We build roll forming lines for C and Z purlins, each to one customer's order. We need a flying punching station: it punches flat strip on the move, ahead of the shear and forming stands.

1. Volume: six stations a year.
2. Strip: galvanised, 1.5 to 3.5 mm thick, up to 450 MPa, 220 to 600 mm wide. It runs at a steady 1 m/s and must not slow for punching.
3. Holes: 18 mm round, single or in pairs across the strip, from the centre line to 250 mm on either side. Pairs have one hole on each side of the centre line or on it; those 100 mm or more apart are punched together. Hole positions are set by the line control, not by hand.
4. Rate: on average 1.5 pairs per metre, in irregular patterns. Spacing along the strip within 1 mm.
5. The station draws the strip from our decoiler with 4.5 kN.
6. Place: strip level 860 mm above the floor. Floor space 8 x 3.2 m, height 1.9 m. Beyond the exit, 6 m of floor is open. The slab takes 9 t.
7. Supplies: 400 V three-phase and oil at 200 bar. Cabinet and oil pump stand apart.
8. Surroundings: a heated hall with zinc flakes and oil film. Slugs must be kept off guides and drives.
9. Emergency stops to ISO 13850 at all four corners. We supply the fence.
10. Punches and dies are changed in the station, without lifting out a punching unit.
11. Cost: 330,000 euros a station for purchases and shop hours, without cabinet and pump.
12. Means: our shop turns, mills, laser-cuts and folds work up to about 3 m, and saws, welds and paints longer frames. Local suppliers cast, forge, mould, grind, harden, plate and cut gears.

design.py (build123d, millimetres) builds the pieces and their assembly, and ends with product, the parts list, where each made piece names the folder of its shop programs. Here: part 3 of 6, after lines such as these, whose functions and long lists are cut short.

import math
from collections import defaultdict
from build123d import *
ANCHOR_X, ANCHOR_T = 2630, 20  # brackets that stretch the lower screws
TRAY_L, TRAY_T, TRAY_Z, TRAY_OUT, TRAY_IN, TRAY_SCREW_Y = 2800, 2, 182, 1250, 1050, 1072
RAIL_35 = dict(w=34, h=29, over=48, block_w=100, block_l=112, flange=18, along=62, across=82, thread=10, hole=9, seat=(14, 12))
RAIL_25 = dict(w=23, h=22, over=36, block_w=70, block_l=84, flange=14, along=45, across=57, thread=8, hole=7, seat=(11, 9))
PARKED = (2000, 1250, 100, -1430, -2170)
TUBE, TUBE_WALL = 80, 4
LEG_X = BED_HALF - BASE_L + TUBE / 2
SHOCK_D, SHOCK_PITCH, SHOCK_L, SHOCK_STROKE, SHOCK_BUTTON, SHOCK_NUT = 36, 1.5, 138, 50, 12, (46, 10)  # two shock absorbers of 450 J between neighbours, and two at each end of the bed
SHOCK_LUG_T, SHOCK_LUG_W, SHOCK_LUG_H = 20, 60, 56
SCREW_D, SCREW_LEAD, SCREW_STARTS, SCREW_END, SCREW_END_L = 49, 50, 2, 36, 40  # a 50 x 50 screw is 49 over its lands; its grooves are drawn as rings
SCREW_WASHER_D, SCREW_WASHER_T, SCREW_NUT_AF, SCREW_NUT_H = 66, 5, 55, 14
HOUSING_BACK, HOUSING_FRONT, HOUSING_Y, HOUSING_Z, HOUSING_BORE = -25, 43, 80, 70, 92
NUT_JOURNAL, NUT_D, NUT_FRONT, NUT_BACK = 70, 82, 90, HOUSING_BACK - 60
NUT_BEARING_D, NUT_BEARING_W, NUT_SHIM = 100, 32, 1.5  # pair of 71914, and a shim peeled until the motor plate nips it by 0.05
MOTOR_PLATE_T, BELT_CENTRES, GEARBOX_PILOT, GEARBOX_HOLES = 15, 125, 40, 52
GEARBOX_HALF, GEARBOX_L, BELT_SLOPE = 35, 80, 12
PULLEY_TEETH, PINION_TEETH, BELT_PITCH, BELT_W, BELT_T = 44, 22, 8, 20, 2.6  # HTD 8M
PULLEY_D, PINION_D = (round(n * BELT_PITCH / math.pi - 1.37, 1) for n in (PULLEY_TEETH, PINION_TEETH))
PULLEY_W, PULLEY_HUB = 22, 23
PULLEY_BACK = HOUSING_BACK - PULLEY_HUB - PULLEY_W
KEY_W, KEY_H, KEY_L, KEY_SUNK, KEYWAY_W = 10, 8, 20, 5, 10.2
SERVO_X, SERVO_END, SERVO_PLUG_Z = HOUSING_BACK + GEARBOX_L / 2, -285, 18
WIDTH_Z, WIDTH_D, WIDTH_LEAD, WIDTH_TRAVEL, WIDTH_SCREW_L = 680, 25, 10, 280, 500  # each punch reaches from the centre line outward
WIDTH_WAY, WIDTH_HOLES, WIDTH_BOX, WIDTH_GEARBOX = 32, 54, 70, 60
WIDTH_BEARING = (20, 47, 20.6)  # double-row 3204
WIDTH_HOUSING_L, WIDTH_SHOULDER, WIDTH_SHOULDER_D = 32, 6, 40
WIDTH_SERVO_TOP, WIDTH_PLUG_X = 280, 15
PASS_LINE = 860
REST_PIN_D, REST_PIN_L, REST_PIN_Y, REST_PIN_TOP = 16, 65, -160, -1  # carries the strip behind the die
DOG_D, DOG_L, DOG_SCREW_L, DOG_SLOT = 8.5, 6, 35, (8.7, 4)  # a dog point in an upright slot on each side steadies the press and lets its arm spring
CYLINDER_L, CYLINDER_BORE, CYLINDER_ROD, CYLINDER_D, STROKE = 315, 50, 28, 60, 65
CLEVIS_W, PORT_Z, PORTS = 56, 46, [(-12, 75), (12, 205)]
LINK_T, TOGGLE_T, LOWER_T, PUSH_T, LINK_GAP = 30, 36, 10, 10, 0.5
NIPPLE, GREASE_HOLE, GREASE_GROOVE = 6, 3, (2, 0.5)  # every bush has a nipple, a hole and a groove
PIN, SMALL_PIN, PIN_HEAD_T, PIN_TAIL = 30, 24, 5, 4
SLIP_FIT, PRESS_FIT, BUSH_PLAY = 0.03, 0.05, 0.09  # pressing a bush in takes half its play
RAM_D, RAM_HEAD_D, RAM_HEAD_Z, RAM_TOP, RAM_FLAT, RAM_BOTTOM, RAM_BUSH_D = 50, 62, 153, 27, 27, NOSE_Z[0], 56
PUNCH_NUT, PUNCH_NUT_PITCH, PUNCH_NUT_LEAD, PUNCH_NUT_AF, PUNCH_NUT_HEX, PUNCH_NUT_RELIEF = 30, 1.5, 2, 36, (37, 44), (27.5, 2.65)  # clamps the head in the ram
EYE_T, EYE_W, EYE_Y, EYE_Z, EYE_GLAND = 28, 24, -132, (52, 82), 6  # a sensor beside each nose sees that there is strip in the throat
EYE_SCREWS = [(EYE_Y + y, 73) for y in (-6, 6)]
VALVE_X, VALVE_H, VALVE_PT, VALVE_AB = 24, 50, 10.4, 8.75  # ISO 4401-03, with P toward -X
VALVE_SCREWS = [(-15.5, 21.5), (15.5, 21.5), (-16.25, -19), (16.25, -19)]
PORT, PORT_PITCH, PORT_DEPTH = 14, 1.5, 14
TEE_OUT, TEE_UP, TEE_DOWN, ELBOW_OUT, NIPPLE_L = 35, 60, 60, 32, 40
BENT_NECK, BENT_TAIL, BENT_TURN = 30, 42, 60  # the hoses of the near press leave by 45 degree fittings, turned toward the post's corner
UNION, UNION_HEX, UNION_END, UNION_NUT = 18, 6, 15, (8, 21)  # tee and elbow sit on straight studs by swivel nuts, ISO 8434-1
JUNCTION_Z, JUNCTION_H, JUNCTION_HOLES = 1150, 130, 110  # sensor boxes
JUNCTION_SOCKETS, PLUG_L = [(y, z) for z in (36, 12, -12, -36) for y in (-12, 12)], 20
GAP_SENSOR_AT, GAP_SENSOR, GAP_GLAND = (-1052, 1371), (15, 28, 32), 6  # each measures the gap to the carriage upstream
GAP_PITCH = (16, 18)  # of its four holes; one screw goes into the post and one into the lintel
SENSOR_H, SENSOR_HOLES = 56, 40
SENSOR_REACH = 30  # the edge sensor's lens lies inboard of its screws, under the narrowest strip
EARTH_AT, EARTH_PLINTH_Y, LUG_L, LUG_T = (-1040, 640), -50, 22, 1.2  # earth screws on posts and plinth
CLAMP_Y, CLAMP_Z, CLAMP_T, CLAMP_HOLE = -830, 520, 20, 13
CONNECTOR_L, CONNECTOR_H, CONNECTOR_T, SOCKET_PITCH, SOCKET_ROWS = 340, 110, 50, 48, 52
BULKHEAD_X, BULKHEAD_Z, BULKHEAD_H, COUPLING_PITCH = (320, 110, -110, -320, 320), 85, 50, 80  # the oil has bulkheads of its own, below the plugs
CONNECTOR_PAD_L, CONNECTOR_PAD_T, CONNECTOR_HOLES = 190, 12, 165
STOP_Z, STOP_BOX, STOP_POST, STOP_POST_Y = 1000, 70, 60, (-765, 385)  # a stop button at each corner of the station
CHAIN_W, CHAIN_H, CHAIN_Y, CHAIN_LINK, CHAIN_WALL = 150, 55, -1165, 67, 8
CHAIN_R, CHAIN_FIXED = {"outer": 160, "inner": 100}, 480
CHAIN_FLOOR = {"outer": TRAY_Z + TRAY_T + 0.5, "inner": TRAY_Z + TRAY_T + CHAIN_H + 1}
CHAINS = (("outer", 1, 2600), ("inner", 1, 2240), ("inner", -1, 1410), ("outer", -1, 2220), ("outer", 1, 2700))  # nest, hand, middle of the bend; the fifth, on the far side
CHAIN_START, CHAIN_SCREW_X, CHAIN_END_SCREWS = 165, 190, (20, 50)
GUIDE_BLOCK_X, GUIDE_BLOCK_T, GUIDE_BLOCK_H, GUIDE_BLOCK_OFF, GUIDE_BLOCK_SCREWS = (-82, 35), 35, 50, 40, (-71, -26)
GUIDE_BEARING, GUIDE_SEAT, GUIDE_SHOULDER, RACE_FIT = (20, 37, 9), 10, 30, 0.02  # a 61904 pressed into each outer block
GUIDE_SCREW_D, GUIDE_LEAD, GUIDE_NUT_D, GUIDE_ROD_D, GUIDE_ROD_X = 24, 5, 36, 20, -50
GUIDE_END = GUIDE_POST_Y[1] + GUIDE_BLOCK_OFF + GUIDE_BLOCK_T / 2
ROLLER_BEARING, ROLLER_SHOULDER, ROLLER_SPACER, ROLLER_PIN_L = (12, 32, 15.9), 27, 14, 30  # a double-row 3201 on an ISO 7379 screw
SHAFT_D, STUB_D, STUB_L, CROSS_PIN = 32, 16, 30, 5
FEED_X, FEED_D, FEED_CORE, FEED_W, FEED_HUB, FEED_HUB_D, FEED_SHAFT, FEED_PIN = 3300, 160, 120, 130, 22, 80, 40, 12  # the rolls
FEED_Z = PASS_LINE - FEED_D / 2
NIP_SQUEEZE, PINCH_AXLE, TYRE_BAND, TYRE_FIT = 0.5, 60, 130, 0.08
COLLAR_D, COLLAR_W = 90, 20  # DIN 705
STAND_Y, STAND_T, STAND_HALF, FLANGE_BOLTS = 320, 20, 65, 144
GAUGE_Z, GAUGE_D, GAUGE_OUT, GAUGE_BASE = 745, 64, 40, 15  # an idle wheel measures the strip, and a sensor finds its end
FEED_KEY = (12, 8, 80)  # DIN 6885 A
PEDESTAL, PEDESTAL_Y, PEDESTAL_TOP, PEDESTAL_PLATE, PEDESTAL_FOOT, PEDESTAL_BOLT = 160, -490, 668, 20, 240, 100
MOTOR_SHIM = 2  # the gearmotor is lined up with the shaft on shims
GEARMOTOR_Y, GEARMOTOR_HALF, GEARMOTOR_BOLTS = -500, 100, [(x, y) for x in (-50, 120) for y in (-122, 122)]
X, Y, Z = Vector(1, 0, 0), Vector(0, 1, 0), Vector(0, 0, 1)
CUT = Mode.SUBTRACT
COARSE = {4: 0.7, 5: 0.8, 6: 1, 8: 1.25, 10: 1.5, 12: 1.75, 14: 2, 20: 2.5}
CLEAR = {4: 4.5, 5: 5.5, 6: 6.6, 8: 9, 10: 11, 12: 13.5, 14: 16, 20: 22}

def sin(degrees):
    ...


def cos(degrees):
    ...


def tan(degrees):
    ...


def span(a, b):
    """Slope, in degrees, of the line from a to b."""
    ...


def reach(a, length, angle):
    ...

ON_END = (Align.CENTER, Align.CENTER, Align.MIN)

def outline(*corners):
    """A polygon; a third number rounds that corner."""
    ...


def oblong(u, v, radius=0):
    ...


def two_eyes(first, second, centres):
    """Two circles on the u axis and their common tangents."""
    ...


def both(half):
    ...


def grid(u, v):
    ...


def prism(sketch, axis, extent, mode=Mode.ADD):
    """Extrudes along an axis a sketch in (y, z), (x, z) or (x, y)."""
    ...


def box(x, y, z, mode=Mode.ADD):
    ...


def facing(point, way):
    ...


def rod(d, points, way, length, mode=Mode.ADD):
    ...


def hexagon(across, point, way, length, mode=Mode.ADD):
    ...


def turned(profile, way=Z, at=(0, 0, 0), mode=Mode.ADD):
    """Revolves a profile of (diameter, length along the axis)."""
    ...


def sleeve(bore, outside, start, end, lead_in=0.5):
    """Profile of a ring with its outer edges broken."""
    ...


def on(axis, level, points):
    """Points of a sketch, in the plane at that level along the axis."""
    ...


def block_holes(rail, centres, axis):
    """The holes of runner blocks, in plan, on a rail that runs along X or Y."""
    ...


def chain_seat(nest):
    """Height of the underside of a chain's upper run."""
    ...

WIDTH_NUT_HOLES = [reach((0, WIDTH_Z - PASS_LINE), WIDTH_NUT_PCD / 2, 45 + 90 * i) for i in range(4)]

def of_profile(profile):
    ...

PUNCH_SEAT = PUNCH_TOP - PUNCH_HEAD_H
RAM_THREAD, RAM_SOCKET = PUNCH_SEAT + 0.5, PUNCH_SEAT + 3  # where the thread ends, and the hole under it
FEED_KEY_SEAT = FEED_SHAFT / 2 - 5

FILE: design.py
def rail_section(rail, play=0):
    w, h = rail["w"] / 2 + play, rail["h"]
    half = [(w, 0), (w, 0.3 * h), (w - 0.12 * h, 0.42 * h), (w - 0.12 * h, 0.62 * h), (w, 0.74 * h), (w, h + play)]
    return outline(*half, *[(-u, v) for u, v in half[::-1]])


def profile_rail(rail, length, holes):
    """Along X, standing on z = 0."""
    with BuildPart() as piece:
        prism(rail_section(rail), "X", both(length / 2))
        rod(rail["hole"], [(x, 0, 0) for x in holes], Z, rail["h"], CUT)
        rod(rail["seat"][0], [(x, 0, rail["h"]) for x in holes], -Z, rail["seat"][1], CUT)
    return piece.part


def runner_block(rail):
    top, length = rail["over"], rail["block_l"]
    with BuildPart() as block:
        box(both(length / 2), both(rail["w"] + 1), (0.15 * top, top - 1))
        box(both(0.36 * length), both(rail["block_w"] / 2), (top - rail["flange"], top))
        prism(rail_section(rail, 0.05), "X", both(length / 2), CUT)
        rod(rail["thread"], on("Z", top, block_holes(rail, [(0, 0)], "X")), -Z, rail["flange"], CUT)
    return block.part


TOP_SCREW_HALF, LOW_SCREW_HALF = LEG_X + TUBE / 2, ANCHOR_X + ANCHOR_T  # to the faces under the washers


def long_screw(half):
    pitch, shoulder = SCREW_LEAD / SCREW_STARTS, half - 2
    count = int((half - 90) / pitch)
    grooves = [(d, i * pitch + z) for i in range(-count, count + 1) for d, z in ((SCREW_D, -5), (SCREW_D - 7, 0), (SCREW_D, 5))]
    end = [(SCREW_D, shoulder), (SCREW_END, shoulder), (SCREW_END, shoulder + SCREW_END_L), (0, shoulder + SCREW_END_L)]
    with BuildPart() as screw:
        turned([*[(d, -z) for d, z in end[::-1]], *grooves, *end], X)
        for side in (1, -1):
            box((side * (half - KEY_L), side * half), both(KEY_W / 2), (SCREW_D / 2 - KEY_SUNK, SCREW_D), CUT)
    return screw.part


def hex_nut(d, across, height):
    with BuildPart() as nut:
        hexagon(across, (0, 0, 0), Z, height)
        rod(d, [(0, 0, 0)], Z, height, CUT)
    return nut.part


KEY_X = (PULLEY_BACK + 4, PULLEY_BACK + 4 + KEY_L)
KEY_Z = (NUT_JOURNAL / 2 - KEY_SUNK, NUT_JOURNAL / 2 - KEY_SUNK + KEY_H)


def make_ball_nut():
    shoulder = HOUSING_BACK + NUT_BEARING_W
    with BuildPart() as nut:
        turned([(SCREW_D + 0.1, NUT_BACK), (NUT_JOURNAL, NUT_BACK), (NUT_JOURNAL, shoulder), (NUT_D, shoulder), (NUT_D, NUT_FRONT - 12),
                (NUT_D - 14, NUT_FRONT - 12), (NUT_D - 14, NUT_FRONT), (SCREW_D + 0.1, NUT_FRONT)], X)
        box(KEY_X, both(KEY_W / 2), KEY_Z, CUT)
    return nut.part


def make_key():
    with BuildPart() as key:
        box(both(KEY_L / 2), both(KEY_W / 2), (0, KEY_H))
    return key.part


def locknut(thread, outside, height):
    with BuildPart() as nut:
        turned([(thread, 0), (outside - 0.12 * thread, 0), (outside, 0.3 * height), (outside, height), (thread, height)])
        with PolarLocations(outside / 2, 4):
            Box(0.1 * thread + 2, 0.1 * thread + 2, 2 * height, mode=CUT)
    return nut.part


PINION_SHAFT, PINION_KEY, PINION_X = 16, 5, PULLEY_BACK + PULLEY_W / 2


def make_travel_servo():
    """Right-angle head, adapter, motor with brake and encoder, and its two plugs; y and z from its shaft."""
    face = HOUSING_BACK + GEARBOX_L
    with BuildPart() as case:
        prism(oblong(both(GEARBOX_HALF), both(GEARBOX_HALF), 5), "X", (HOUSING_BACK, face))
        rod(GEARBOX_PILOT, [(HOUSING_BACK, 0, 0)], -X, 5)
        rod(22, [(face, 0, 0)], X, 3)
        rod(66, [(SERVO_X, -GEARBOX_HALF, 0)], -Y, 25)
        prism(oblong((SERVO_X - 40, SERVO_X + 40), both(40), 6), "Y", (-72, -60))
        prism(outline(*[(SERVO_X + a, b) for a, b in ((38, -28), (38, 28), (28, 38), (-28, 38), (-38, 28), (-38, -28), (-28, -38), (28, -38))]), "Y", (-210, -72))
        rod(9, [(SERVO_X + a, -72, b) for a, b in grid(70, 70)], -Y, 5)
        box((SERVO_X + 38, SERVO_X + 38.5), (-190, -150), both(14))
        rod(7, on("X", face, grid(54, 54)), -X, 3, CUT)
        rod(26, [(SERVO_X, -210, z) for z in both(SERVO_PLUG_Z)], -Y, -210 - SERVO_END)
        rod(PINION_SHAFT + 4.1, [(HOUSING_BACK - 5, 0, 0)], X, 45, CUT)
        rod(6, on("X", HOUSING_BACK, grid(GEARBOX_HOLES, GEARBOX_HOLES)), X, 13, CUT)
        for side in (1, -1):
            rod(8, [(SERVO_X, 0, side * GEARBOX_HALF)], Z * -side, 14, CUT)
    return case.part


def make_travel_output():
    with BuildPart() as shaft:
        turned([(0, PULLEY_BACK - 2), (PINION_SHAFT, PULLEY_BACK - 2), (PINION_SHAFT, PULLEY_BACK + PULLEY_W + 2), (PINION_SHAFT + 4, PULLEY_BACK + PULLEY_W + 2),
                (PINION_SHAFT + 4, HOUSING_BACK + 39.9), (0, HOUSING_BACK + 39.9)], X)
        box((PULLEY_BACK, PULLEY_BACK + PULLEY_W), both(PINION_KEY / 2), (0, PINION_SHAFT / 2 + 2))
    return shaft.part


def make_motor_pulley():
    a, b, rim, hole = PULLEY_BACK, PULLEY_BACK + PULLEY_W, PINION_D + 5, PINION_SHAFT
    with BuildPart() as pulley:
        turned([(hole, a - 2), (rim, a - 2), (rim, a), (PINION_D, a), (PINION_D, b), (rim, b), (rim, b + 2), (hole, b + 2)], X)
        box((a - 2, b + 2), both(PINION_KEY / 2), (0, PINION_SHAFT / 2 + 2.3), CUT)
        rod(5, [(PINION_X, 0, 0)], Z, PINION_D / 2, CUT)
    return pulley.part


def make_nut_pulley():
    """Drawn over the tips of its teeth."""
    end = PULLEY_W + PULLEY_HUB
    with BuildPart() as pulley:
        turned([(NUT_JOURNAL + 1, 0), (PULLEY_D, 0), (PULLEY_D, PULLEY_W), (NUT_D, PULLEY_W), (NUT_D, end), (NUT_JOURNAL + 1, end), (NUT_JOURNAL, end - 0.5), (NUT_JOURNAL, 0.5)])
        box((0, NUT_JOURNAL / 2 + 3.3), both(KEY_W / 2), (0, end), CUT)  # DIN 6885
    return pulley.part


def make_belt():
    """Drawn over the tips of the teeth."""
    edges = (PULLEY_BACK + 1, PULLEY_BACK + 1 + BELT_W)
    with BuildPart() as belt:
        prism(two_eyes(PULLEY_D / 2 + BELT_T, PINION_D / 2 + BELT_T, BELT_CENTRES).rotate(Axis.Z, 180), "X", edges)
        prism(two_eyes(PULLEY_D / 2, PINION_D / 2, BELT_CENTRES).rotate(Axis.Z, 180), "X", edges, CUT)
    return belt.part


# The width drive lies along Y, from the face of its seat on the post.
WIDTH_RACE = (-WIDTH_SHOULDER - WIDTH_BEARING[2], -WIDTH_SHOULDER)
WIDTH_STUB, WIDTH_STUB_Y = 14, (-74, -38)
WIDTH_SERVO_Y = -WIDTH_HOUSING_L - WIDTH_GEARBOX / 2


def make_width_screw():
    with BuildPart() as screw:
        turned([(0, WIDTH_STUB_Y[0]), (WIDTH_STUB, WIDTH_STUB_Y[0]), (WIDTH_STUB, WIDTH_STUB_Y[1] + 2), (WIDTH_BEARING[0], WIDTH_STUB_Y[1] + 2),
                (WIDTH_BEARING[0], WIDTH_RACE[1]), (WIDTH_D, WIDTH_RACE[1]), (WIDTH_D, WIDTH_SCREW_L), (0, WIDTH_SCREW_L)], Y)
        box(both(PINION_KEY / 2), (WIDTH_STUB_Y[0] + 3, WIDTH_STUB_Y[1] - 6), (0, WIDTH_STUB / 2 + 2))
    return screw.part

def make_width_nut():
    with BuildPart() as nut:
        turned([(WIDTH_D + 0.1, -60), (40, -60), (40, -10), (62, -10), (62, 0), (WIDTH_D + 0.1, 0)], Y)
        rod(CLEAR[6], [(x, 0, z + PASS_LINE - WIDTH_Z) for x, z in WIDTH_NUT_HOLES], -Y, 10, CUT)
    return nut.part


def make_width_servo():
    face, y = -WIDTH_HOUSING_L, WIDTH_SERVO_Y
    with BuildPart() as case:
        prism(oblong(both(WIDTH_BOX / 2), both(WIDTH_BOX / 2), 4), "Y", (face - WIDTH_GEARBOX, face))
        rod(WIDTH_BEARING[1] - 0.04, [(0, face, 0)], Y, WIDTH_RACE[0] - face)
        rod(56, [(0, y, WIDTH_BOX / 2)], Z, 50)
        prism(oblong(both(31), (y - 31, y + 31), 5), "Z", (85, 97))
        prism(oblong(both(28), (y - 28, y + 28), 9), "Z", (97, WIDTH_SERVO_TOP))
        box(both(28), (y - 54, y - 26), (WIDTH_SERVO_TOP - 75, WIDTH_SERVO_TOP - 45))
        rod(22, [(x, y - 41, WIDTH_SERVO_TOP - 75) for x in both(WIDTH_PLUG_X)], -Z, 50)
        rod(WIDTH_SHOULDER_D - 2, [(0, WIDTH_RACE[0], 0)], -Y, WIDTH_RACE[0] - WIDTH_STUB_Y[1], CUT)
        rod(28.1, [(0, face, 0)], -Y, WIDTH_GEARBOX, CUT)
        rod(46.1, [(0, y + 8.05, 0)], -Y, 16.1, CUT)
        rod(CLEAR[6], on("Y", face, grid(WIDTH_HOLES, WIDTH_HOLES)), -Y, WIDTH_GEARBOX, CUT)
    return case.part


def make_width_output():
    with BuildPart() as shaft:
        rod(28, [(0, WIDTH_STUB_Y[1], 0)], -Y, WIDTH_STUB_Y[1] + WIDTH_HOUSING_L + WIDTH_GEARBOX + 2)
        rod(46, [(0, WIDTH_SERVO_Y + 8, 0)], -Y, 16)
        rod(WIDTH_STUB, [(0, WIDTH_STUB_Y[1], 0)], -Y, 40, CUT)
        box(both(PINION_KEY / 2), (WIDTH_STUB_Y[1] - 40, WIDTH_STUB_Y[1]), (0, WIDTH_STUB / 2 + 2.3), CUT)
    return shaft.part


PISTON_Y, PISTON_L, BARREL_Y = 115, 40, (32, 237)


def make_cylinder_barrel():
    """Along Y from its tail pivot."""
    back, front = BARREL_Y
    with BuildPart() as barrel:
        prism(two_eyes(22, 22, back + 10), "X", both(LINK_T / 2))
        turned([(0, back), (CYLINDER_D - 6, back), (CYLINDER_D - 6, back + 25), (CYLINDER_D, back + 28), (CYLINDER_D, front - 55), (CYLINDER_D + 8, front - 52),
                (CYLINDER_D + 8, front - 3), (CYLINDER_D + 2, front), (0, front)], Y)
        for x, y in PORTS:
            rod(18, [(x, y, 0)], Z, PORT_Z + 8)
            rod(15, [(x, y, PORT_Z)], -Y, 30)
        rod(CYLINDER_BORE, [(0, PISTON_Y, 0)], Y, PISTON_L + STROKE, CUT)
        rod(CYLINDER_ROD + 0.06, [(0, PISTON_Y, 0)], Y, front, CUT)
        rod(SMALL_PIN + SLIP_FIT, [(-LINK_T, 0, 0)], X, 2 * LINK_T, CUT)
    return barrel.part


def make_piston_rod():
    with BuildPart() as piston:
        rod(CYLINDER_BORE - 0.06, [(0, PISTON_Y, 0)], Y, PISTON_L)
        rod(CYLINDER_ROD, [(0, PISTON_Y, 0)], Y, CYLINDER_L - PISTON_Y - 50)
        prism(outline((CYLINDER_L - 60, -24), (CYLINDER_L + 21, -20, 19), (CYLINDER_L + 21, 20, 19), (CYLINDER_L - 60, 24)), "X", both(CLEVIS_W / 2))
        box(both(LINK_T / 2 + LINK_GAP), (CYLINDER_L - 46, CYLINDER_L + 25), both(25), CUT)
        rod(SMALL_PIN, [(-CLEVIS_W, CYLINDER_L, 0)], X, 2 * CLEVIS_W, CUT)
    return piston.part


SWITCH_L = 45


def make_proximity_switch():
    """Its sensing face is at the origin."""
    with BuildPart() as switch:
        turned([(0, 0), (12, 0), (12, SWITCH_L - 8), (9, SWITCH_L - 8), (9, SWITCH_L), (0, SWITCH_L)])
    return switch.part


VALVE_PLUG = (60, 82)


def make_valve():
    with BuildPart() as valve:
        box(both(23), both(34), (0, VALVE_H))
        for side in (1, -1):
            turned([(0, 34), (44, 34), (44, 76), (28, 78), (28, 88), (0, 88)], Y * side, (0, 0, 25))
            box(both(14), (side * (VALVE_PLUG[0] - 14), side * (VALVE_PLUG[0] + 14)), (40, VALVE_PLUG[1]))
        rod(CLEAR[5], on("Z", 0, VALVE_SCREWS), Z, VALVE_H, CUT)
        rod(6.5, [(x, 0, 0) for x in both(VALVE_PT)] + [(0, y, 0) for y in both(VALVE_AB)], Z, 20, CUT)
    return valve.part


def port_plug(d, depth, head, key):
    with BuildPart() as plug:
        turned([(0, -depth), (d, -depth), (d, 0), (head, 0), (head, 3), (0, 3)])
        hexagon(key, (0, 0, 3), -Z, key + 1, CUT)
    return plug.part


def make_hose_nipple():
    with BuildPart() as nipple:
        rod(PORT, [(0, 0, 0)], -Z, PORT_DEPTH - 2)  # ISO 9974, M14 x 1.5
        hexagon(19, (0, 0, 0), Z, 10)
        rod(15, [(0, 0, 0)], Z, NIPPLE_L)
        hexagon(19, (0, 0, 16), Z, 14)
        rod(7, [(0, 0, NIPPLE_L)], -Z, NIPPLE_L + PORT_DEPTH, CUT)
    return nipple.part


BENT_WAY = Vector(sin(45), 0, cos(45))
BENT_END = Z * BENT_NECK + BENT_WAY * BENT_TAIL


def make_bent_fitting():
    """A stud, and on it a hose end with a swivel nut; its tail leans toward +X."""
    knee = Z * BENT_NECK
    with BuildPart() as fitting:
        with BuildLine() as way:
            FilletPolyline(Z * (2 - PORT_DEPTH), knee, BENT_END, radius=15)
        for d, mode in ((12, Mode.ADD), (7, CUT)):
            with BuildSketch(Plane.XY.offset(2 - PORT_DEPTH)):
                Circle(d / 2)
            sweep(path=way.wire(), mode=mode)
        turned([(12, 2 - PORT_DEPTH), (PORT, 2 - PORT_DEPTH), (PORT, 0), (12, 0)])
        turned([(12, -28), (18, -28), (18, 0), (12, 0)], BENT_WAY, BENT_END)
        for z, height in ((0, 7), (9, 13)):
            with BuildSketch(Plane.XY.offset(z)):
                RegularPolygon(19 / 2, 6, major_radius=False)
                Circle(5, mode=CUT)
            extrude(amount=height)
    return fitting.part


def make_stud_fitting():
    with BuildPart() as stud:
        rod(PORT, [(0, 0, 0)], -Z, PORT_DEPTH - 2)
        hexagon(19, (0, 0, 0), Z, UNION_HEX)
        rod(UNION, [(0, 0, 0)], Z, UNION_END)
        rod(8, [(0, 0, UNION_END)], -Z, UNION_END + PORT_DEPTH, CUT)
    return stud.part


def swivel_nut(stem):
    """The nut and stem of a fitting, measured from the block's face."""
    low, high = UNION_NUT
    hexagon(22, (0, 0, low), Z, high - low)
    rod(17, [(0, 0, high)], Z, stem - high)
    rod(UNION, [(0, 0, low)], Z, UNION_END - low, CUT)


def make_return_elbow():
    """Its branch points along -X."""
    with BuildPart() as elbow:
        swivel_nut(ELBOW_OUT + 9)
        rod(16, [(0, 0, ELBOW_OUT)], -X, TEE_DOWN)
        hexagon(19, (-22, 0, ELBOW_OUT), -X, 14)
        rod(8, [(0, 0, ELBOW_OUT)], -Z, ELBOW_OUT, CUT)
        rod(10, [(5, 0, ELBOW_OUT)], -X, TEE_DOWN + 5, CUT)
    return elbow.part


def make_pressure_tee():
    """Its run lies along X: the accumulator above, the hose below."""
    with BuildPart() as tee:
        swivel_nut(TEE_OUT)
        rod(20, [(-TEE_DOWN, 0, TEE_OUT)], X, TEE_DOWN + TEE_UP)
        for x in (-36, 22, TEE_UP - 14):
            hexagon(24, (x, 0, TEE_OUT), X, 14)
        rod(18, [(TEE_UP, 0, TEE_OUT)], X, 12)
        rod(8, [(0, 0, TEE_OUT)], -Z, TEE_OUT, CUT)
        rod(10, [(-TEE_DOWN, 0, TEE_OUT)], X, TEE_DOWN + TEE_UP + 12, CUT)
    return tee.part


ACCUMULATOR_H = 138


def make_accumulator():
    with BuildPart() as shell:
        turned([(18, 0), (38, 0), (38, 18), (108, 18, 34), (108, 128, 42), (22, 128), (22, ACCUMULATOR_H), (0, ACCUMULATOR_H), (0, 15), (18, 15)])
        rod(16, [(0, 0, ACCUMULATOR_H)], Z, 10)
    return shell.part


def make_gas_cap():
    with BuildPart() as cap:
        turned([(16, 0), (30, 0), (30, 16, 2), (0, 16), (0, 11), (16, 11)])
    return cap.part


JUNCTION_T = 25


def make_junction_box():
    with BuildPart() as case:
        prism(oblong(both(25), both(JUNCTION_H / 2), 6), "X", (-JUNCTION_T, 0))
        rod(CLEAR[5], [(0, 0, z) for z in both(JUNCTION_HOLES / 2)], -X, JUNCTION_T, CUT)
        rod(14, on("X", -JUNCTION_T, JUNCTION_SOCKETS), -X, PLUG_L)
        for side in (1, -1):
            rod(15, [(-JUNCTION_T / 2, 0, side * JUNCTION_H / 2)], Z * side, PLUG_L)
    return case.part


PLUG_END = -CONNECTOR_PAD_T - CONNECTOR_T - PLUG_L
SOCKETS, COUPLINGS = 14, [(x, PLUG_END, 0) for x in both(COUPLING_PITCH / 2)]


def socket(number):
    """The end of a plug on a base connector, which has two rows of seven."""
    return SOCKET_PITCH * (number // 2 - 3), PLUG_END, SOCKET_ROWS * (number % 2 - 0.5)


def block_on_pad(length, height, d, plugs):
    with BuildPart() as case:
        prism(oblong(both(length / 2), both(height / 2), 8), "Y", (-CONNECTOR_PAD_T - CONNECTOR_T, -CONNECTOR_PAD_T))
        rod(CLEAR[6], [(x, -CONNECTOR_PAD_T, 0) for x in both(CONNECTOR_HOLES / 2)], -Y, CONNECTOR_T, CUT)
        rod(d, plugs, Y, PLUG_L)
    return case.part


def make_base_connector():
    return block_on_pad(CONNECTOR_L, CONNECTOR_H, 26, [socket(number) for number in range(SOCKETS)])


def make_oil_bulkhead():
    return block_on_pad(CONNECTOR_PAD_L, BULKHEAD_H, 32, COUPLINGS)


GAP_LEAD = (0, GAP_SENSOR[1] / 2 + GAP_GLAND, 0)


def make_gap_sensor():
    """It looks along +X; its lead leaves toward +Y."""
    thickness, width, height = GAP_SENSOR
    with BuildPart() as case:
        prism(oblong(both(width / 2), both(height / 2), 3), "X", both(thickness / 2))
        rod(CLEAR[4], on("X", thickness / 2, grid(*GAP_PITCH)), -X, thickness, CUT)
        rod(10, [(thickness / 2, 0, 0)], -X, 1, CUT)
        rod(8, [GAP_LEAD], -Y, GAP_GLAND)
    return case.part


EYE_LEAD = (EYE_T - 4, 0, EYE_Z[1] + EYE_GLAND)


def make_strip_sensor():
    """It looks down; its lead leaves upward."""
    with BuildPart() as case:
        prism(oblong(both(EYE_W / 2), EYE_Z, 3), "X", (0, EYE_T))
        rod(CLEAR[4], [(0, y - EYE_Y, z) for y, z in EYE_SCREWS], X, EYE_T, CUT)
        rod(12, [(EYE_T / 2, 0, EYE_Z[0])], Z, 1, CUT)
        rod(7, [EYE_LEAD], -Z, EYE_GLAND)
    return case.part


def make_earth_lug():
    """Its barrel points along +X."""
    with BuildPart() as lug:
        prism(two_eyes(6, 3, LUG_L - 12), "Z", (0, LUG_T))
        rod(8, [(LUG_L, 0, 4)], -X, 14)
        rod(CLEAR[6], [(0, 0, 0)], Z, LUG_T, CUT)
    return lug.part


def make_stop_button():
    """In its box, with two lugs; it stands upright on a pad that is turned with it."""
    back = -CONNECTOR_PAD_T
    with BuildPart() as case:
        prism(oblong(both(STOP_BOX / 2), both(STOP_BOX / 2), 6), "Y", (back - STOP_BOX, back))
        prism(oblong(both(CONNECTOR_PAD_L / 2), both(15), 6), "Y", (back - 4, back))
        turned([(0, 0), (22, 0), (22, 14), (40, 14), (40, 28, 8), (0, 28)], -Y, (0, back - STOP_BOX, 0))
        rod(CLEAR[6], [(x, back, 0) for x in both(CONNECTOR_HOLES / 2)], -Y, 4, CUT)
    return case.part


def make_cable_clamp():
    with BuildPart() as clamp:
        box((0, CLAMP_T), both(12), both(CLAMP_HOLE + 10))
        rod(10.2, [(CLAMP_T / 2, -12, z) for z in both(CLAMP_HOLE)], Y, 24, CUT)
        rod(CLEAR[6], [(0, 0, 0)], X, CLAMP_T, CUT)
    return clamp.part


def chain_ends(index):
    """x of the fixed end, of the middle of the bend and of the moving end, for a chain that loops toward +X."""
    bend = CHAINS[index][2]
    return CHAIN_FIXED, bend, (1 if index < 2 else -1) * PARKED[index] + CHAIN_START


def energy_chain(index):
    nest, hand, _ = CHAINS[index]
    fixed, bend, moving = chain_ends(index)
    radius = CHAIN_R[nest]
    middle, facets = CHAIN_FLOOR[nest] + CHAIN_H / 2 + radius, round(math.pi * radius / CHAIN_LINK)

    def side(offset, seams):
        r = radius + offset
        sink = -math.copysign(2.5, offset)

        def run(end, s):
            joints = [bend - i * CHAIN_LINK for i in range(1, int((bend - end - 60) / CHAIN_LINK) + 1)] if seams else []
            return [(x + dx, middle + s * (r + dz)) for x in joints for dx, dz in ((2.5, 0), (0, sink), (-2.5, 0))] + [(end, middle + s * r)]

        return run(fixed, -1)[::-1] + [reach((bend, middle), r, 180 * i / facets - 90) for i in range(facets + 1)] + run(moving, 1)

    def band(half, seams):
        return outline(*[(hand * x, z) for x, z in side(half, seams) + side(-half, seams)[::-1]])

    outer = CHAIN_Y - CHAIN_W / 2
    pivots = [reach((bend, middle), radius, 180 * i / facets - 90) for i in range(1, facets + 1)] + [(bend - i * CHAIN_LINK, middle + radius) for i in range(1, int((bend - moving - 60) / CHAIN_LINK) + 1)]
    with BuildPart() as chain:
        prism(band(CHAIN_H / 2, True), "Y", (outer, outer + CHAIN_W))
        prism(band(CHAIN_H / 2 - CHAIN_WALL, False), "Y", (outer + CHAIN_WALL, outer + CHAIN_W - CHAIN_WALL), CUT)
        rod(CHAIN_H - 17, [(hand * x, outer, z) for x, z in pivots], Y, 1.5, CUT)
        rod(6, [(hand * (moving - CHAIN_START + CHAIN_SCREW_X), CHAIN_Y + y, chain_seat(nest)) for y in both(50)], Z, CHAIN_WALL, CUT)
    return chain.part


GRIP_T = 12


def cord_grip(inset):
    """With a hole for every lead."""
    leads = [(d, y, layer) for y in LANES.values() for d, _, layer in SERVO_LEADS] + [(HOSE_D, y, 0) for y in HOSE_LANES] + [(BUS_D, BUS_LANE, 0), (EARTH_D, BUS_LANE, 2)]
    with BuildPart() as grip:
        box(both(GRIP_T / 2), [CHAIN_Y + y for y in both(CHAIN_W / 2 - inset)], both(CHAIN_H / 2 - CHAIN_WALL))
        for d, y, layer in leads:
            rod(d + 0.2, [(-GRIP_T / 2, y, LAYER * layer)], X, GRIP_T, CUT)
    return grip.part


ANCHOR_HOLES = both((CHAIN_END_SCREWS[1] - CHAIN_END_SCREWS[0]) / 2)
CHAIN_PLAY = 0.1
ANCHOR_DEPTH = CHAIN_Y - CHAIN_W / 2 + TRAY_OUT - TRAY_T - CHAIN_PLAY


def make_chain_end():
    """The fixed part of a chain, against the tray's wall; it carries the fixed grip."""
    with BuildPart() as end:
        prism(oblong(both(sum(CHAIN_END_SCREWS) / 2 + GRIP_T + 2), both(18), 2), "Y", (0, ANCHOR_DEPTH))
        rod(6, [(x, 0, 0) for x in ANCHOR_HOLES], Y, ANCHOR_DEPTH, CUT)
    return end.part


GUIDE_RACE = GUIDE_END - GUIDE_BLOCK_T + GUIDE_SEAT - GUIDE_BEARING[2]


def make_guide_screw():
    """Right-handed in one half and left-handed in the other."""
    d, stub, journal = GUIDE_SCREW_D - 0.06, -GUIDE_END - 0.2, GUIDE_BEARING[0]
    with BuildPart() as screw:
        turned([(0, stub - STUB_L), (STUB_D - 0.04, stub - STUB_L), (STUB_D - 0.04, stub), (journal, stub), (journal, -GUIDE_RACE), (d, -GUIDE_RACE),
                (d, GUIDE_RACE), (journal, GUIDE_RACE), (journal, GUIDE_END), (0, GUIDE_END)], Y)
        rod(CROSS_PIN, [(0, stub - STUB_L / 2, -STUB_D)], Z, 2 * STUB_D, CUT)
    return screw.part


def guide_race(seat, play):
    """One ring of a deep-groove bearing; the balls are drawn as a ridge on the inner one"""
    width, land, track, side = GUIDE_BEARING[2], 26 + 2 * play, 31 + 2 * play, 2.5 - play
    return of_profile([(seat, 0), (land, 0), (land, side), (track, side), (track, width - side), (land, width - side), (land, width), (seat, width)])


def make_shoulder_screw():
    """Its shoulder stands on z = 0."""
    top, d = ROLLER_PIN_L, ROLLER_BEARING[0] - 0.02
    with BuildPart() as screw:
        turned([(0, -16), (10, -16), (10, 0), (d, 0), (d, top), (18, top), (18, top + 9), (0, top + 9)])
        hexagon(6, (0, 0, top + 9), -Z, 5, CUT)
    return screw.part


KNOB_STUD = 30


def make_clamp_knob():
    """Its tip is at the origin."""
    with BuildPart() as knob:
        turned([(0, 0), (8, 0), (8, KNOB_STUD), (14, KNOB_STUD), (14, KNOB_STUD + 8), (32, KNOB_STUD + 10), (32, KNOB_STUD + 20, 3), (0, KNOB_STUD + 20)])
        with PolarLocations(19, 7):
            Cylinder(5, 2 * KNOB_STUD, align=ON_END, mode=CUT)
    return knob.part


def handwheel(d):
    """A solid disc with a crank handle; its stub enters the shaft along +Y."""
    grip = reach((0, 0), d / 2 - 16, -105)
    with BuildPart() as wheel:
        turned([(0, STUB_L), (STUB_D - 0.04, STUB_L), (STUB_D - 0.04, 0), (0.36 * d, 0), (0.4 * d, -22), (d, -28, 5), (d, -60, 8), (0.38 * d, -60), (0.34 * d, -44), (0, -44)], Y)
        hexagon(13, (0, -44, 0), -Y, 6)
        turned([(0, 59), (12, 59), (12, 68), (20, 80), (22, 0.35 * d + 75, 6), (0, 0.35 * d + 75)], -Y, (grip[0], 0, grip[1]))
        rod(CROSS_PIN, [(0, STUB_L / 2, -STUB_D)], Z, 2 * STUB_D, CUT)
    return wheel.part


TERMINAL_X, FEED_GLANDS = 150, [(y, 330) for y in (-35, 0, 35)]


def make_feed_gearmotor():
    """Helical-bevel gearbox with its finned motor and fan cowl upright; the origin is in the hollow shaft's middle."""
    half, bottom, axis = GEARMOTOR_HALF, PEDESTAL_TOP + MOTOR_SHIM - FEED_Z, (-18, 0)
    with BuildPart() as case:
        prism(outline((-70, bottom), (140, bottom), (140, 175, 12), (-120, 175, 12), (-120, -15), (-70, -30)), "Y", both(half))
        box((-68, 138), both(140), (bottom, bottom + 20))
        for side in (1, -1):
            for x in ((-105, -50), (60, 125)):
                prism(oblong(x, (70, 140), 8), "Y", sorted((side * half, side * (half - 10))), CUT)
            rod(150, [(0, side * half, 0)], Y * side, 5)
            rod(10, [(x, side * (half + 5), z) for x, z in (reach((0, 0), 61, 30 + 60 * i) for i in range(6))], Y * -side, 15, CUT)
        turned([(0, 175), (190, 175), (190, 205), (150, 215), (150, 385), (184, 385), (184, 645, 12), (60, 680), (0, 680)], Z, (*axis, 0))
        with Locations((*axis, 300)):
            with PolarLocations(80, 28):
                Box(20, 4, 170)
        for k in range(4):  # the cowl's screws and the creases in its crown
            out = Vector(cos(45 + 90 * k), sin(45 + 90 * k))
            rod(10, [Vector(*axis, 430) + out * 90], out, 6)
        with Locations((*axis, 640)):
            with PolarLocations(58, 12):
                Box(52, 4, 50, rotation=(0, 29, 0))
        rod(5, [(axis[0] + x, -93, 310 + z) for x, z in grid(34, 68)], -Y, 1.5)
        rod(22, [(axis[0], -half, 145)], -Y, 4)
        hexagon(8, (axis[0], -half - 4, 145), Y, 6, CUT)
        turned([(76, 0), (90, 0), (90, 3), (76, 3)], Y, (0, -half - 5, 0), CUT)
        box((axis[0] + 60, TERMINAL_X), both(60), (260, 380))
        rod(24, on("X", TERMINAL_X, FEED_GLANDS), X, PLUG_L)
        box((axis[0] - 22, axis[0] + 22), (-93, -70), (270, 350))
        rod(70.1, [(0, -2 * half, 0)], Y, 4 * half, CUT)
        rod(120.1, [(0, -20.05, 0)], Y, 40.1, CUT)
        rod(CLEAR[12], on("Z", bottom, GEARMOTOR_BOLTS), Z, 20, CUT)
    return case.part


def make_feed_output():
    with BuildPart() as shaft:
        rod(70, [(0, -GEARMOTOR_HALF - 5, 0)], Y, 2 * GEARMOTOR_HALF + 10)
        rod(120, [(0, -20, 0)], Y, 40)
        rod(FEED_SHAFT, [(0, -GEARMOTOR_HALF - 5, 0)], Y, 2 * GEARMOTOR_HALF + 10, CUT)
        box(both(FEED_KEY[0] / 2), both(GEARMOTOR_HALF + 5), (0, FEED_SHAFT / 2 + 3.3), CUT)
    return shaft.part


def make_feed_key():
    with BuildPart() as key:
        with BuildSketch(Plane.XY.offset(FEED_KEY_SEAT)):
            SlotOverall(FEED_KEY[2], FEED_KEY[0], rotation=90)
        extrude(amount=FEED_KEY[1])
    return key.part


def make_flange_bearing():
    with BuildPart() as housing:
        prism(outline((-88, -14, 10), (0, -58, 45), (88, -14, 10), (88, 14, 10), (0, 58, 45), (-88, 14, 10)), "Z", (0, 15))
        rod(92, [(0, 0, 0)], Z, 36)
        rod(56.1, [(0, 0, 0)], Z, 36, CUT)
        rod(CLEAR[14], [(x, 0, 0) for x in both(FLANGE_BOLTS / 2)], Z, 15, CUT)
    return housing.part


GRUB_Z, GRUB_WAYS = 43, [Vector(cos(a), sin(a)) for a in both(60)]


def make_flange_bearing_inner():
    with BuildPart() as inner:
        turned([(FEED_SHAFT, 2), (56, 2), (56, 51.2), (FEED_SHAFT, 51.2)])
        for way in GRUB_WAYS:
            rod(8, [Z * GRUB_Z], way, 30, CUT)
    return inner.part


def tyre(bore_d):
    return of_profile([(bore_d, -FEED_W / 2), (FEED_D, -FEED_W / 2, 6), (FEED_D, FEED_W / 2, 6), (bore_d, FEED_W / 2)])


def make_motor_shim():
    with BuildPart() as shim:
        prism(oblong(both(17.5), both(17.5), 4), "Z", (0, MOTOR_SHIM))
        rod(CLEAR[12], [(0, 0, 0)], Z, MOTOR_SHIM, CUT)
    return shim.part


# Measuring wheel and edge sensor are drawn from the middle of their holes in a bearing plate's edge.
GAUGE_AXIS, GAUGE_WHEEL_Y, GAUGE_PLUG_Y = (-GAUGE_OUT, PASS_LINE - GAUGE_D / 2 - GAUGE_Z), (-30, -18), 60


def gauge_base(top):
    box((-GAUGE_BASE, 0), both(STAND_T / 2), (-SENSOR_H / 2, top))
    rod(CLEAR[5], [(0, 0, z) for z in both(SENSOR_HOLES / 2)], -X, GAUGE_BASE, CUT)


def make_measuring_arm():
    (x, z), root = GAUGE_AXIS, (-12, 45)
    with BuildPart() as arm:
        gauge_base(root[1] + 8)
        prism(two_eyes(11, 11, math.dist(root, GAUGE_AXIS)).moved(Pos(*root) * Rot(0, 0, span(root, GAUGE_AXIS))), "Y", both(6))
        turned([(0, 0), (50, 0), (50, 40), (14, 40), (14, GAUGE_PLUG_Y), (0, GAUGE_PLUG_Y)], Y, (x, 0, z))
        rod(10.1, [(x, -STAND_T, z)], Y, 50, CUT)
        rod(20.1, [(x, 9.95, z)], Y, 10.1, CUT)
    return arm.part


def make_measuring_wheel():
    outer, inner = GAUGE_WHEEL_Y
    with BuildPart() as wheel:
        turned([(0, outer), (GAUGE_D, outer, 1), (GAUGE_D, inner, 1), (10, inner), (10, 10), (20, 10), (20, 20), (10, 20), (10, 29), (0, 29)], Y, (GAUGE_AXIS[0], 0, GAUGE_AXIS[1]))
    return wheel.part


def make_edge_sensor():
    """It looks up; its plug points down."""
    with BuildPart() as case:
        gauge_base(SENSOR_H)
        box((-GAUGE_BASE, 0), (STAND_T / 2, STAND_T / 2 + SENSOR_REACH), (-SENSOR_H / 2, SENSOR_H))
        rod(10, [(-GAUGE_BASE / 2, SENSOR_REACH, SENSOR_H)], -Z, 1, CUT)
        rod(12, [(-GAUGE_BASE / 2, 0, -SENSOR_H / 2)], -Z, PLUG_L)
    return case.part


def make_shaft_collar():
    with BuildPart() as collar:
        turned(sleeve(PINCH_AXLE, COLLAR_D, *both(COLLAR_W / 2)))
        rod(10, [(0, 0, 0)], X, COLLAR_D, CUT)
    return collar.part


# ================================================================ Parts list
BLUE, RED, BRIGHT, DARK, ZINC, BLACK = "#0868e0 paint", "#a8261c paint", "steel", "blackened steel", "zinc steel", "black paint"
S355, S235, C45, CRMO, CASE = "structural steel S355", "mild steel S235", "steel C45", "alloy steel 42CrMo4", "case-hardening steel 16MnCr5"
MADE = {
    (S355, BLUE): ["Top flange", "Middle flange", "Web", "Bottom flange", "Rib", "Cross tube", "Levelling pad", "Screw anchor", "Deck", "Deck rib", "Connector pad",
                   "Base plate", "Base side", "Base end", "Outer leg", "Screw sleeve", "Inner leg", "Right strut", "Left strut", "Near beam", "Far beam", "Buffer arm",
                   "Post", "Nut bar", "Lintel", "Sill", "Bridge", "Foot", "Middle foot", "Low rail seat", "Top rail seat", "Housing seat", "Motor seat", "Valve spacer",
                   "Nut housing", "Shoe", "Cheek", "Switch cheek", "Saddle",
                   "Carried shelf", "End shelf", "Guide foot", "Guide post", "Guide cap", "Post steady", "Strut steady",
                   "Plinth", "Tie tube", "Stand plate", "Jack lug", "Pedestal seat", "Pedestal foot", "Pedestal", "Pedestal top",
                   "End plate", "Shock lug", "Striker", "Low housing seat", "Guide gusset", "Bearing plate", "Stop post",
                   "Bracket plate", "Bracket shelf", "Bracket gusset", "Lever ear", "Guide head"],
    ("cast steel", BLUE): ["C frame"],
    (S355, RED): ["Motor plate", "Right carrier bar", "Left carrier bar"],
    (S235, BLUE): ["Outer right bracket", "Inner right bracket", "Outer left bracket", "Inner left bracket"],
    (S235, ZINC): ["Splice plate", "Exit ramp"],
    (S355, ZINC): ["Stripper plate", "Stripper foot", "Skid plate"],
    ("galvanised steel DX51D", ZINC): ["Chain tray", "Slug pan", "Slug spout", "Slug chute", "Flag"],
    ("steel DC01", RED): ["Belt cover", "Nip guard"],
    (C45, BRIGHT): ["Top carrier", "Cylinder lug", "Die bed", "Die holder", "Die spigot", "Guide block", "Long wheel shaft", "Short wheel shaft", "Feed roll", "Pinch axle"],
    (C45, DARK): ["Width housing", "Valve block", "Guide slide"],
    (CRMO, BLUE): ["Lever", "Upper link", "Push link"],
    (CRMO, BRIGHT): ["Lower link", "Ram", "Punch nut", "Pivot pin", "Lever pin", "Tail pin", "Clevis pin", "Link pin", "Ram pin", "Feed shaft"],
    (CASE, BRIGHT): ["Guide roller", "Short bush", "Narrow bush"],
    ("tool steel O1", BRIGHT): ["Punch", "Die"],
    ("phosphor bronze", "bronze"): ["Long bush", "Middle bush", "Lever bush", "Rod bush", "Ram bush"],
}


def thread(male, d, pitch, start, way, length):
    return {"male": male, "d": d, "pitch": pitch, "from": list(start), "to": list(Vector(start) + way * length)}


def tapped(d, points, way, length):
    return [thread(False, d, COARSE[d], p, way, length) for p in points]


def bought(name, finish, grams, material="steel", **more):
    return dict(bought=name, finish=finish, grams=grams, material=material, **more)


def block_threads(rail):
    return tapped(rail["thread"], on("Z", rail["over"], block_holes(rail, [(0, 0)], "X")), -Z, rail["flange"])


def screw_ends(half):
    return [thread(True, SCREW_END, 1.5, (s * (half - 2), 0, 0), X * s, SCREW_END_L) for s in (1, -1)]


def chain_entry(index, grams):
    nest, hand, _ = CHAINS[index]
    moving = chain_ends(index)[2] - CHAIN_START + CHAIN_SCREW_X
    return bought(CHAIN, "black plastic", grams, "PA6-GF30", threads=tapped(6, [(hand * moving, CHAIN_Y + y, chain_seat(nest)) for y in both(50)], Z, CHAIN_WALL))


GUIDE_35, GUIDE_25 = "linear guide size 35, rail and sealed runner block", "linear guide size 25, rail and sealed runner block"
TRAVEL_SCREW, WIDTH_SCREW, GUIDE_SCREW = "ball screw 50 x 50 with preloaded driven nuts", "ball screw 25 x 10 with flanged nut", "lead screw Tr24 x 5, right and left hand, with bronze nuts"
TRAVEL_SERVO = "servo motor 400 V 1 kW 3 Nm 3000 rpm with 24 V brake, absolute encoder and right-angle gearbox 1:1"
WIDTH_SERVO = "servo motor 400 V 400 W 1.3 Nm 3000 rpm with 24 V brake, absolute encoder and hollow-shaft right-angle gearbox 5:1"
NUT_BEARING, WIDTH_BEARING_NAME = "sealed angular contact ball bearing pair 71914 DB, 70 x 100 x 32", "sealed double-row angular contact ball bearing 3204, 20 x 47 x 20.6"
CYLINDER, FLANGE_BEARING = "hydraulic cylinder 50/28 x 65, 210 bar, with bushed eye, rod clevis and port elbows", "flange ball bearing UCFL 208"
GEARMOTOR = "gear motor 400 V 5.5 kW, helical-bevel 12:1, 430 Nm, with brake, encoder and keyed hollow shaft"
CHAIN = "enclosed energy chain 150 x 55 with steel end brackets and cord grips"
MEASURING_WHEEL = "measuring wheel 200 mm round on a spring arm, with encoder 24 V 5000 lines"
PRESS_ON_TYRE = "polyurethane press-on tyre 160 x 130 on a steel band, bore 120"
PINCH_WHEEL = "polyurethane pressure wheel 160 x 130 on sealed ball bearings, bore 60"
GUIDE_BEARING_NAME, ROLLER_BEARING_NAME = "sealed deep groove ball bearing 61904, 20 x 37 x 9", "sealed double-row angular contact ball bearing 3201, 12 x 32 x 15.9"
SENSOR_RED = "#c02820 plastic"
STUD = [thread(True, PORT, PORT_PITCH, (0, 0, 0), -Z, PORT_DEPTH - 2)]
SWIVEL = [thread(False, UNION, 1.5, (0, 0, UNION_NUT[0]), Z, UNION_END - UNION_NUT[0])]
BOUGHT = {
    "Bed rail": bought(GUIDE_35, BRIGHT, 34000),
    "Bed block": bought(GUIDE_35, DARK, 1500, threads=block_threads(RAIL_35)),
    "Low rail": bought(GUIDE_25, BRIGHT, 2380),
    "Top rail": bought(GUIDE_25, BRIGHT, 1550),
    "Cross block": bought(GUIDE_25, BRIGHT, 590, threads=block_threads(RAIL_25)),
    "Top screw": bought(TRAVEL_SCREW, "chrome", 82000, threads=screw_ends(TOP_SCREW_HALF)),
    "Low screw": bought(TRAVEL_SCREW, "chrome", 75000, threads=screw_ends(LOW_SCREW_HALF)),
    "Ball nut": bought(TRAVEL_SCREW, DARK, 3900, threads=[thread(True, NUT_JOURNAL, 2, (NUT_BACK, 0, 0), X, 18)]),
    "Screw washer": bought("washer ISO 7089 36", ZINC, 90),
    "Screw nut": bought("thin nut DIN 936 M36 x 1.5", ZINC, 180, threads=[thread(False, SCREW_END, 1.5, (0, 0, 0), Z, SCREW_NUT_H)]),
    "Nut bearing inner": bought(NUT_BEARING, BRIGHT, 320),
    "Nut bearing outer": bought(NUT_BEARING, BRIGHT, 380),
    "Key": bought("parallel key DIN 6885 B 10 x 8 x 20", BRIGHT, 12),
    "Nut locknut": bought("self-locking shaft nut KMK 14, M70 x 2", DARK, 250, threads=[thread(False, NUT_JOURNAL, 2, (0, 0, 0), Z, 14)]),
    "Travel servo": bought(TRAVEL_SERVO, BLACK, 5900, "aluminium", threads=tapped(6, on("X", HOUSING_BACK, grid(GEARBOX_HOLES, GEARBOX_HOLES)), X, 13)
                           + [hole for side in (1, -1) for hole in tapped(8, [(SERVO_X, 0, side * GEARBOX_HALF)], Z * -side, 14)]),
    "Travel output": bought(TRAVEL_SERVO, BRIGHT, 190),
    "Motor pulley": bought("flanged timing pulley HTD 22-8M-20, bore 16 with keyway", "aluminium", 140, "aluminium", threads=tapped(5, [(PINION_X, 0, PINION_D / 2)], -Z, (PINION_D - PINION_SHAFT) / 2 - 2.3)),
    "Nut pulley": bought("timing pulley HTD 44-8M-20 to ISO 13050, bore 70 with keyway", "aluminium", 430, "aluminium"),
    "Bearing shim": bought("laminated peel shim 92 x 100 x 1.5", BRIGHT, 14),
    "Belt": bought("toothed belt HTD 520-8M-20", "black rubber", 60, "rubber CR"),
    "Width screw": bought(WIDTH_SCREW, "chrome", 1750, threads=[thread(True, WIDTH_BEARING[0], 1, (0, WIDTH_STUB_Y[1] + 2, 0), Y, 10)]),
    "Width nut": bought(WIDTH_SCREW, BRIGHT, 510),
    "Width bearing inner": bought(WIDTH_BEARING_NAME, BRIGHT, 60),
    "Width bearing outer": bought(WIDTH_BEARING_NAME, BRIGHT, 100),
    "Width locknut": bought("self-locking shaft nut KMK 4, M20 x 1", DARK, 30, threads=[thread(False, WIDTH_BEARING[0], 1, (0, 0, 0), Z, 9.5)]),
    "Width servo": bought(WIDTH_SERVO, BLACK, 3200, "aluminium"),
    "Width output": bought(WIDTH_SERVO, BRIGHT, 350),
    "Cylinder barrel": bought(CYLINDER, "#c8401e paint", 3600),
    "Piston rod": bought(CYLINDER, BRIGHT, 2100),
    "Small circlip": bought("circlip DIN 471 24 x 1.2", DARK, 2, "spring steel", flexible=True),
    "Large circlip": bought("circlip DIN 471 30 x 1.5", DARK, 3, "spring steel", flexible=True),
    "Pivot shim": bought("shim rings DIN 988 30 x 42, packed to 2", BRIGHT, 10),
    "Levelling nut": {"bought": "ISO4035 M20", "finish": ZINC},
    "Jack nut": {"bought": "ISO4032 M12", "finish": ZINC},
    "Dog nut": {"bought": "ISO4035 M12", "finish": ZINC},
    "Dog screw": bought("set screw with dog point ISO 4028 M12 x 35", DARK, 22, threads=[thread(True, 12, COARSE[12], (0, 0, DOG_L), Z, DOG_SCREW_L - DOG_L)]),
    "Grease nipple": bought("flush grease nipple DIN 3405 A M6", ZINC, 2, threads=[thread(True, NIPPLE, COARSE[NIPPLE], (0, 0, 0), -Z, 5)]),
    "Earth lug": bought("ring cable lug M6 with toothed earthing washer", "nickel", 6, "copper"),
    "Proximity switch": bought("inductive proximity switch M12 x 1, 24 V PNP", "nickel", 25, "brass", threads=[thread(True, 12, 1, (0, 0, 0), Z, SWITCH_L - 8)]),
    "Switch nut": {"bought": "ISO4035 M12x1", "finish": "nickel"},
    "Shock absorber": bought("hydraulic shock absorber M36 x 1.5, stroke 50, 450 J", DARK, 900, threads=[thread(True, SHOCK_D, SHOCK_PITCH, (0, 0, 0), -Z, SHOCK_L)]),
    "Shock nut": bought("lock nut M36 x 1.5 for a shock absorber", DARK, 60, threads=[thread(False, SHOCK_D, SHOCK_PITCH, (0, 0, 0), Z, SHOCK_NUT[1])]),
    "Rail bed": bought("steel-filled epoxy casting resin", "dark grey plastic", 2900, "resin"),
    "Motor shim": bought("stainless machine shim pack 35 x 35, 2 thick", BRIGHT, 17),
    "Valve": bought("4/3 closed-centre solenoid valve ISO 4401-03, 24 V 30 W, 350 bar, with seals and plugs", BLACK, 1950),
    "Port plug": bought("screw plug DIN 908 M14 x 1.5 with seal", ZINC, 20, threads=STUD),
    "Drilling plug": bought("screw plug DIN 908 M10 x 1 with seal", ZINC, 8, threads=[thread(True, 10, 1, (0, 0, 0), -Z, 8)]),

    "Hose nipple": bought("straight hose fitting ISO 9974 M14 x 1.5", ZINC, 55, threads=STUD),
    "Bent fitting": bought("45 degree hose fitting with swivel nut, on a stud ISO 9974 M14 x 1.5", ZINC, 80, threads=STUD),
    "Stud fitting": bought("straight stud fitting ISO 8434-1 12L, M14 x 1.5", ZINC, 35, threads=[*STUD, thread(True, UNION, 1.5, (0, 0, UNION_HEX), Z, UNION_END - UNION_HEX)]),
    "Return elbow": bought("swivel-nut elbow fitting ISO 8434-1 12L", ZINC, 130, threads=SWIVEL),
    "Pressure tee": bought("swivel-nut tee fitting ISO 8434-1 12L, with M18 x 1.5 stud", ZINC, 290, threads=[*SWIVEL, thread(True, 18, 1.5, (TEE_UP, 0, TEE_OUT), X, 12)]),
    "Accumulator": bought("diaphragm accumulator 0.5 l 210 bar, NBR", BLACK, 1900, threads=[thread(False, 18, 1.5, (0, 0, 0), Z, 15), thread(True, 16, 1.5, (0, 0, ACCUMULATOR_H), Z, 10)]),
    "Gas cap": bought("protective cap M16 x 1.5", "#b01830 plastic", 8, "PP", threads=[thread(False, 16, 1.5, (0, 0, 0), Z, 11)]),
    "Junction box": bought("fused sensor and valve distribution box 24 V, 8 x M12 and bus in and out, with plugs", "dark grey plastic", 220, "PBT-GF30"),
    "Base connector": bought("connector box with 14 keyed sockets M23 630 V 30 A and an earth terminal", "dark grey paint", 2600, "aluminium"),
    "Oil bulkhead": bought("bulkhead block with two flat-face couplings ISO 16028 size 12.5, 250 bar", "aluminium", 1700, "aluminium"),
    "Gap sensor": bought("laser distance sensor 24 V, 4 m, with lead and M12 plug", SENSOR_RED, 25, "PBT-GF30"),
    "Strip sensor": bought("photoelectric sensor 24 V PNP with background suppression, 60 mm, with lead and M12 plug", SENSOR_RED, 30, "PBT-GF30"),
    "Edge sensor": bought("photoelectric sensor 24 V PNP, 100 mm, with M12 plug", "dark grey plastic", 80, "PBT-GF30"),
    "Measuring arm": bought(MEASURING_WHEEL, BLACK, 520, "aluminium"),
    "Measuring wheel": bought(MEASURING_WHEEL, "aluminium", 100, "aluminium"),
    "Stop button": bought("emergency stop button 24 V, 2 NC contacts, in its box", "yellow plastic", 280, "PC"),
    "Cable clamp": bought("twin clamp DIN 3015 for 10 mm", "#1c6a48 plastic", 16, "PP"),
    "First chain": chain_entry(0, 9600),
    "Second chain": chain_entry(1, 7600),
    "Third chain": chain_entry(2, 6600),
    "Fourth chain": chain_entry(3, 8900),
    "Fifth chain": chain_entry(4, 9600),
    "Chain end": bought(CHAIN, "black plastic", 25, "PA6-GF30", threads=tapped(6, [(x, 0, 0) for x in ANCHOR_HOLES], Y, ANCHOR_DEPTH)),
    "Cord grip": bought(CHAIN, "light grey plastic", 45, "PA6-GF30"),
    "Fixed grip": bought(CHAIN, "light grey plastic", 50, "PA6-GF30"),
    "Clamp knob": bought("star knob 32 with brass-tipped stud M8 x 30", "black plastic", 25, threads=[thread(True, 8, COARSE[8], (0, 0, 0), Z, KNOB_STUD)]),
    "Guide screw": bought(GUIDE_SCREW, BRIGHT, 2700),
    "Guide nut": bought(GUIDE_SCREW, "bronze", 350, "bronze"),
    "Guide rod": bought("hardened ground shaft 20 h6 x 895", "chrome", 2210),
    "Guide bearing inner": bought(GUIDE_BEARING_NAME, BRIGHT, 14),
    "Guide bearing outer": bought(GUIDE_BEARING_NAME, BRIGHT, 24),
    "Roller bearing inner": bought(ROLLER_BEARING_NAME, BRIGHT, 20),
    "Roller bearing outer": bought(ROLLER_BEARING_NAME, BRIGHT, 38),
    "Roller spacer": bought("steel spacer sleeve 12.1 x 18 x 14", DARK, 15),
    "Roller screw": bought("shoulder screw ISO 7379 12 x 30, M10", DARK, 50, threads=[thread(True, 10, COARSE[10], (0, 0, 0), -Z, 16)]),
    "Rest pin": {"bought": f"ISO2338 {REST_PIN_D}x{REST_PIN_L}"},
    "Small handwheel": bought("solid disc handwheel 100 with handle and stub shaft", "black plastic", 380, "PA6-GF30"),
    "Large handwheel": bought("solid disc handwheel 160 with handle and stub shaft", "black plastic", 850, "PA6-GF30"),
    "Shaft pin": {"bought": f"ISO2338 {CROSS_PIN}x{SHAFT_D}"},
    "Roll pin": {"bought": f"ISO2338 {FEED_PIN}x{FEED_HUB_D}"},
    "Feed gearmotor": bought(GEARMOTOR, BLUE, 92000, "cast iron"),
    "Feed output": bought(GEARMOTOR, BRIGHT, 6500),
    "Feed key": bought("parallel key DIN 6885 A 12 x 8 x 80", BRIGHT, 58),
    "Flange bearing": bought(FLANGE_BEARING, BLUE, 1200, "cast iron"),
    "Flange bearing inner": bought(FLANGE_BEARING, BRIGHT, 400, threads=[hole for way in GRUB_WAYS for hole in tapped(8, [Z * GRUB_Z + way * FEED_SHAFT / 2], way, 8)]),
    "Feed tyre": bought(PRESS_ON_TYRE, "#c89030 plastic", 1050, "TPU"),
    "Tyre band": bought(PRESS_ON_TYRE, BRIGHT, 2000),
    "Pinch wheel": bought(PINCH_WHEEL, "#c89030 plastic", 6200, "TPU"),
    "Pinch hub": bought(PINCH_WHEEL, BRIGHT, 1600),
    "Shaft collar": bought("shaft collar DIN 705 A 60", DARK, 540, threads=tapped(10, [(COLLAR_D / 2, 0, 0)], -X, (COLLAR_D - PINCH_AXLE) / 2)),
}
STANDARDS = {"Cap screw": "ISO4762", "Sunk screw": "ISO10642", "Button screw": "ISO7380", "Bolt": "ISO4017", "Set screw": "ISO4026"}


def parts_list(names):
    made = {name: {"folder": name.lower().replace(" ", "_"), "material": material, "finish": finish} for (material, finish), group in MADE.items() for name in group}
    for name, male, start, end in (("Ram", False, RAM_BOTTOM, RAM_THREAD), ("Punch nut", True, PUNCH_NUT_HEX[1] + PUNCH_NUT_RELIEF[1], PUNCH_SEAT - PUNCH_NUT_LEAD)):
        made[name]["threads"] = [thread(male, PUNCH_NUT, PUNCH_NUT_PITCH, (0, 0, start), Z, end - start)]
    made["Shock lug"]["threads"] = [thread(False, SHOCK_D, SHOCK_PITCH, (SHOCK_LUG_T / 2, 0, 0), -X, SHOCK_LUG_T)]
    screws = {name: {"bought": f"{STANDARDS[kind]} {size}", "finish": ZINC} for name in names for kind, _, size in [name.rpartition(" ")] if kind in STANDARDS}
    return {name: {**made, **BOUGHT, **screws}[name] for name in names}


# ================================================================ Assembly
places, bodies = defaultdict(list), defaultdict(list, frame=[])
order, joins, joints, loops, couples, stops, drives, tools, cables = ([] for _ in range(9))
HERE = Location()
HALVES = (("near", HERE), ("far", Rot(0, 0, 180)))
CORNERS = (HERE, Rot(0, 180, 0), Rot(180, 0, 0), Rot(0, 0, 180))  # turn a flat piece into each quarter of the bed


class Bench:
    """Where work goes on: a frame of reference, the body that pieces join, and the steps taken."""

    def __init__(self, steps, frame=HERE, body="frame", name=None):
        self.steps, self.frame, self.body, self.name = steps, frame, body, name

    def at(self, place=HERE, body=None):
        return Bench(self.steps, self.frame * place, body or self.body, self.name)

    def point(self, p):
        return [round(v, 4) for v in (self.frame * Pos(*p)).position]

    def way(self, v):
        return [round(a - b, 4) for a, b in zip((self.frame * Pos(*v)).position, self.frame.position)]

    def spot(self, p, heading):
        """A point of a cable."""
        return [self.body, self.point(p), self.way(Vector(heading).normalized())]

    def run(self, corners, d):
        """A cable's points along straight legs, with each corner rounded."""
        corners = [Vector(c) for c in corners]
        legs = [(b - a).normalized() for a, b in zip(corners, corners[1:])]
        spots = [self.spot(corners[0], legs[0])]
        for corner, before, after in zip(corners[1:], legs, legs[1:]):
            back = HOSE_BEND.get(d, 3.2 * d) * max(tan(before.get_angle(after) / 2), 0.4)
            spots += [self.spot(corner - before * back, before), self.spot(corner + after * back, after)]
        return spots + [self.spot(corners[-1], legs[-1])]

    def step(self, names, way=None, travel=60, **words):
        self.steps.append({"put": names, **({"from": self.way(way), "travel": travel} if way else {}), **words})
        return names

    def copy(self, kind, place=HERE, body=None):
        places[kind].append(self.frame * place)
        name = f"{kind}-{len(places[kind])}"
        bodies[body or self.body].append(name)
        return name

    def put(self, kind, place=HERE, way=None, travel=60, body=None, **words):
        return self.step([self.copy(kind, place, body)], way, travel, **words)[0]

    def weld(self, kind, place, way, *to, travel=60):
        name = self.put(kind, place, way, travel)
        joins.extend([name, other, "weld"] for other in to)  # MAG
        return name

    def press(self, kind, place, way, travel, *into, body=None):
        name = self.put(kind, place, way, travel, body)
        joins.extend([name, other, "press"] for other in into)
        return name

    def screw(self, kind, points, way, body=None):
        """Screws that go in along way, with their heads on points."""
        return self.step([self.copy(kind, facing(p, -way), body) for p in points], -way, int(kind.rpartition("x")[2]) + 15)

    def aside(self, name):
        self.steps.append({"group": name, "steps": []})
        return Bench(self.steps[-1]["steps"], self.frame, self.body, name)

    def fit(self, group, way, travel, **words):
        self.step([f"@{group.name}"], way, travel, **words)

    def joint(self, name, kind, moves, at, axis, carrier=None, **words):
        joints.append({"name": name, "type": kind, "on": carrier or self.body, "moves": moves, "at": self.point(at), "axis": self.way(axis), **words})
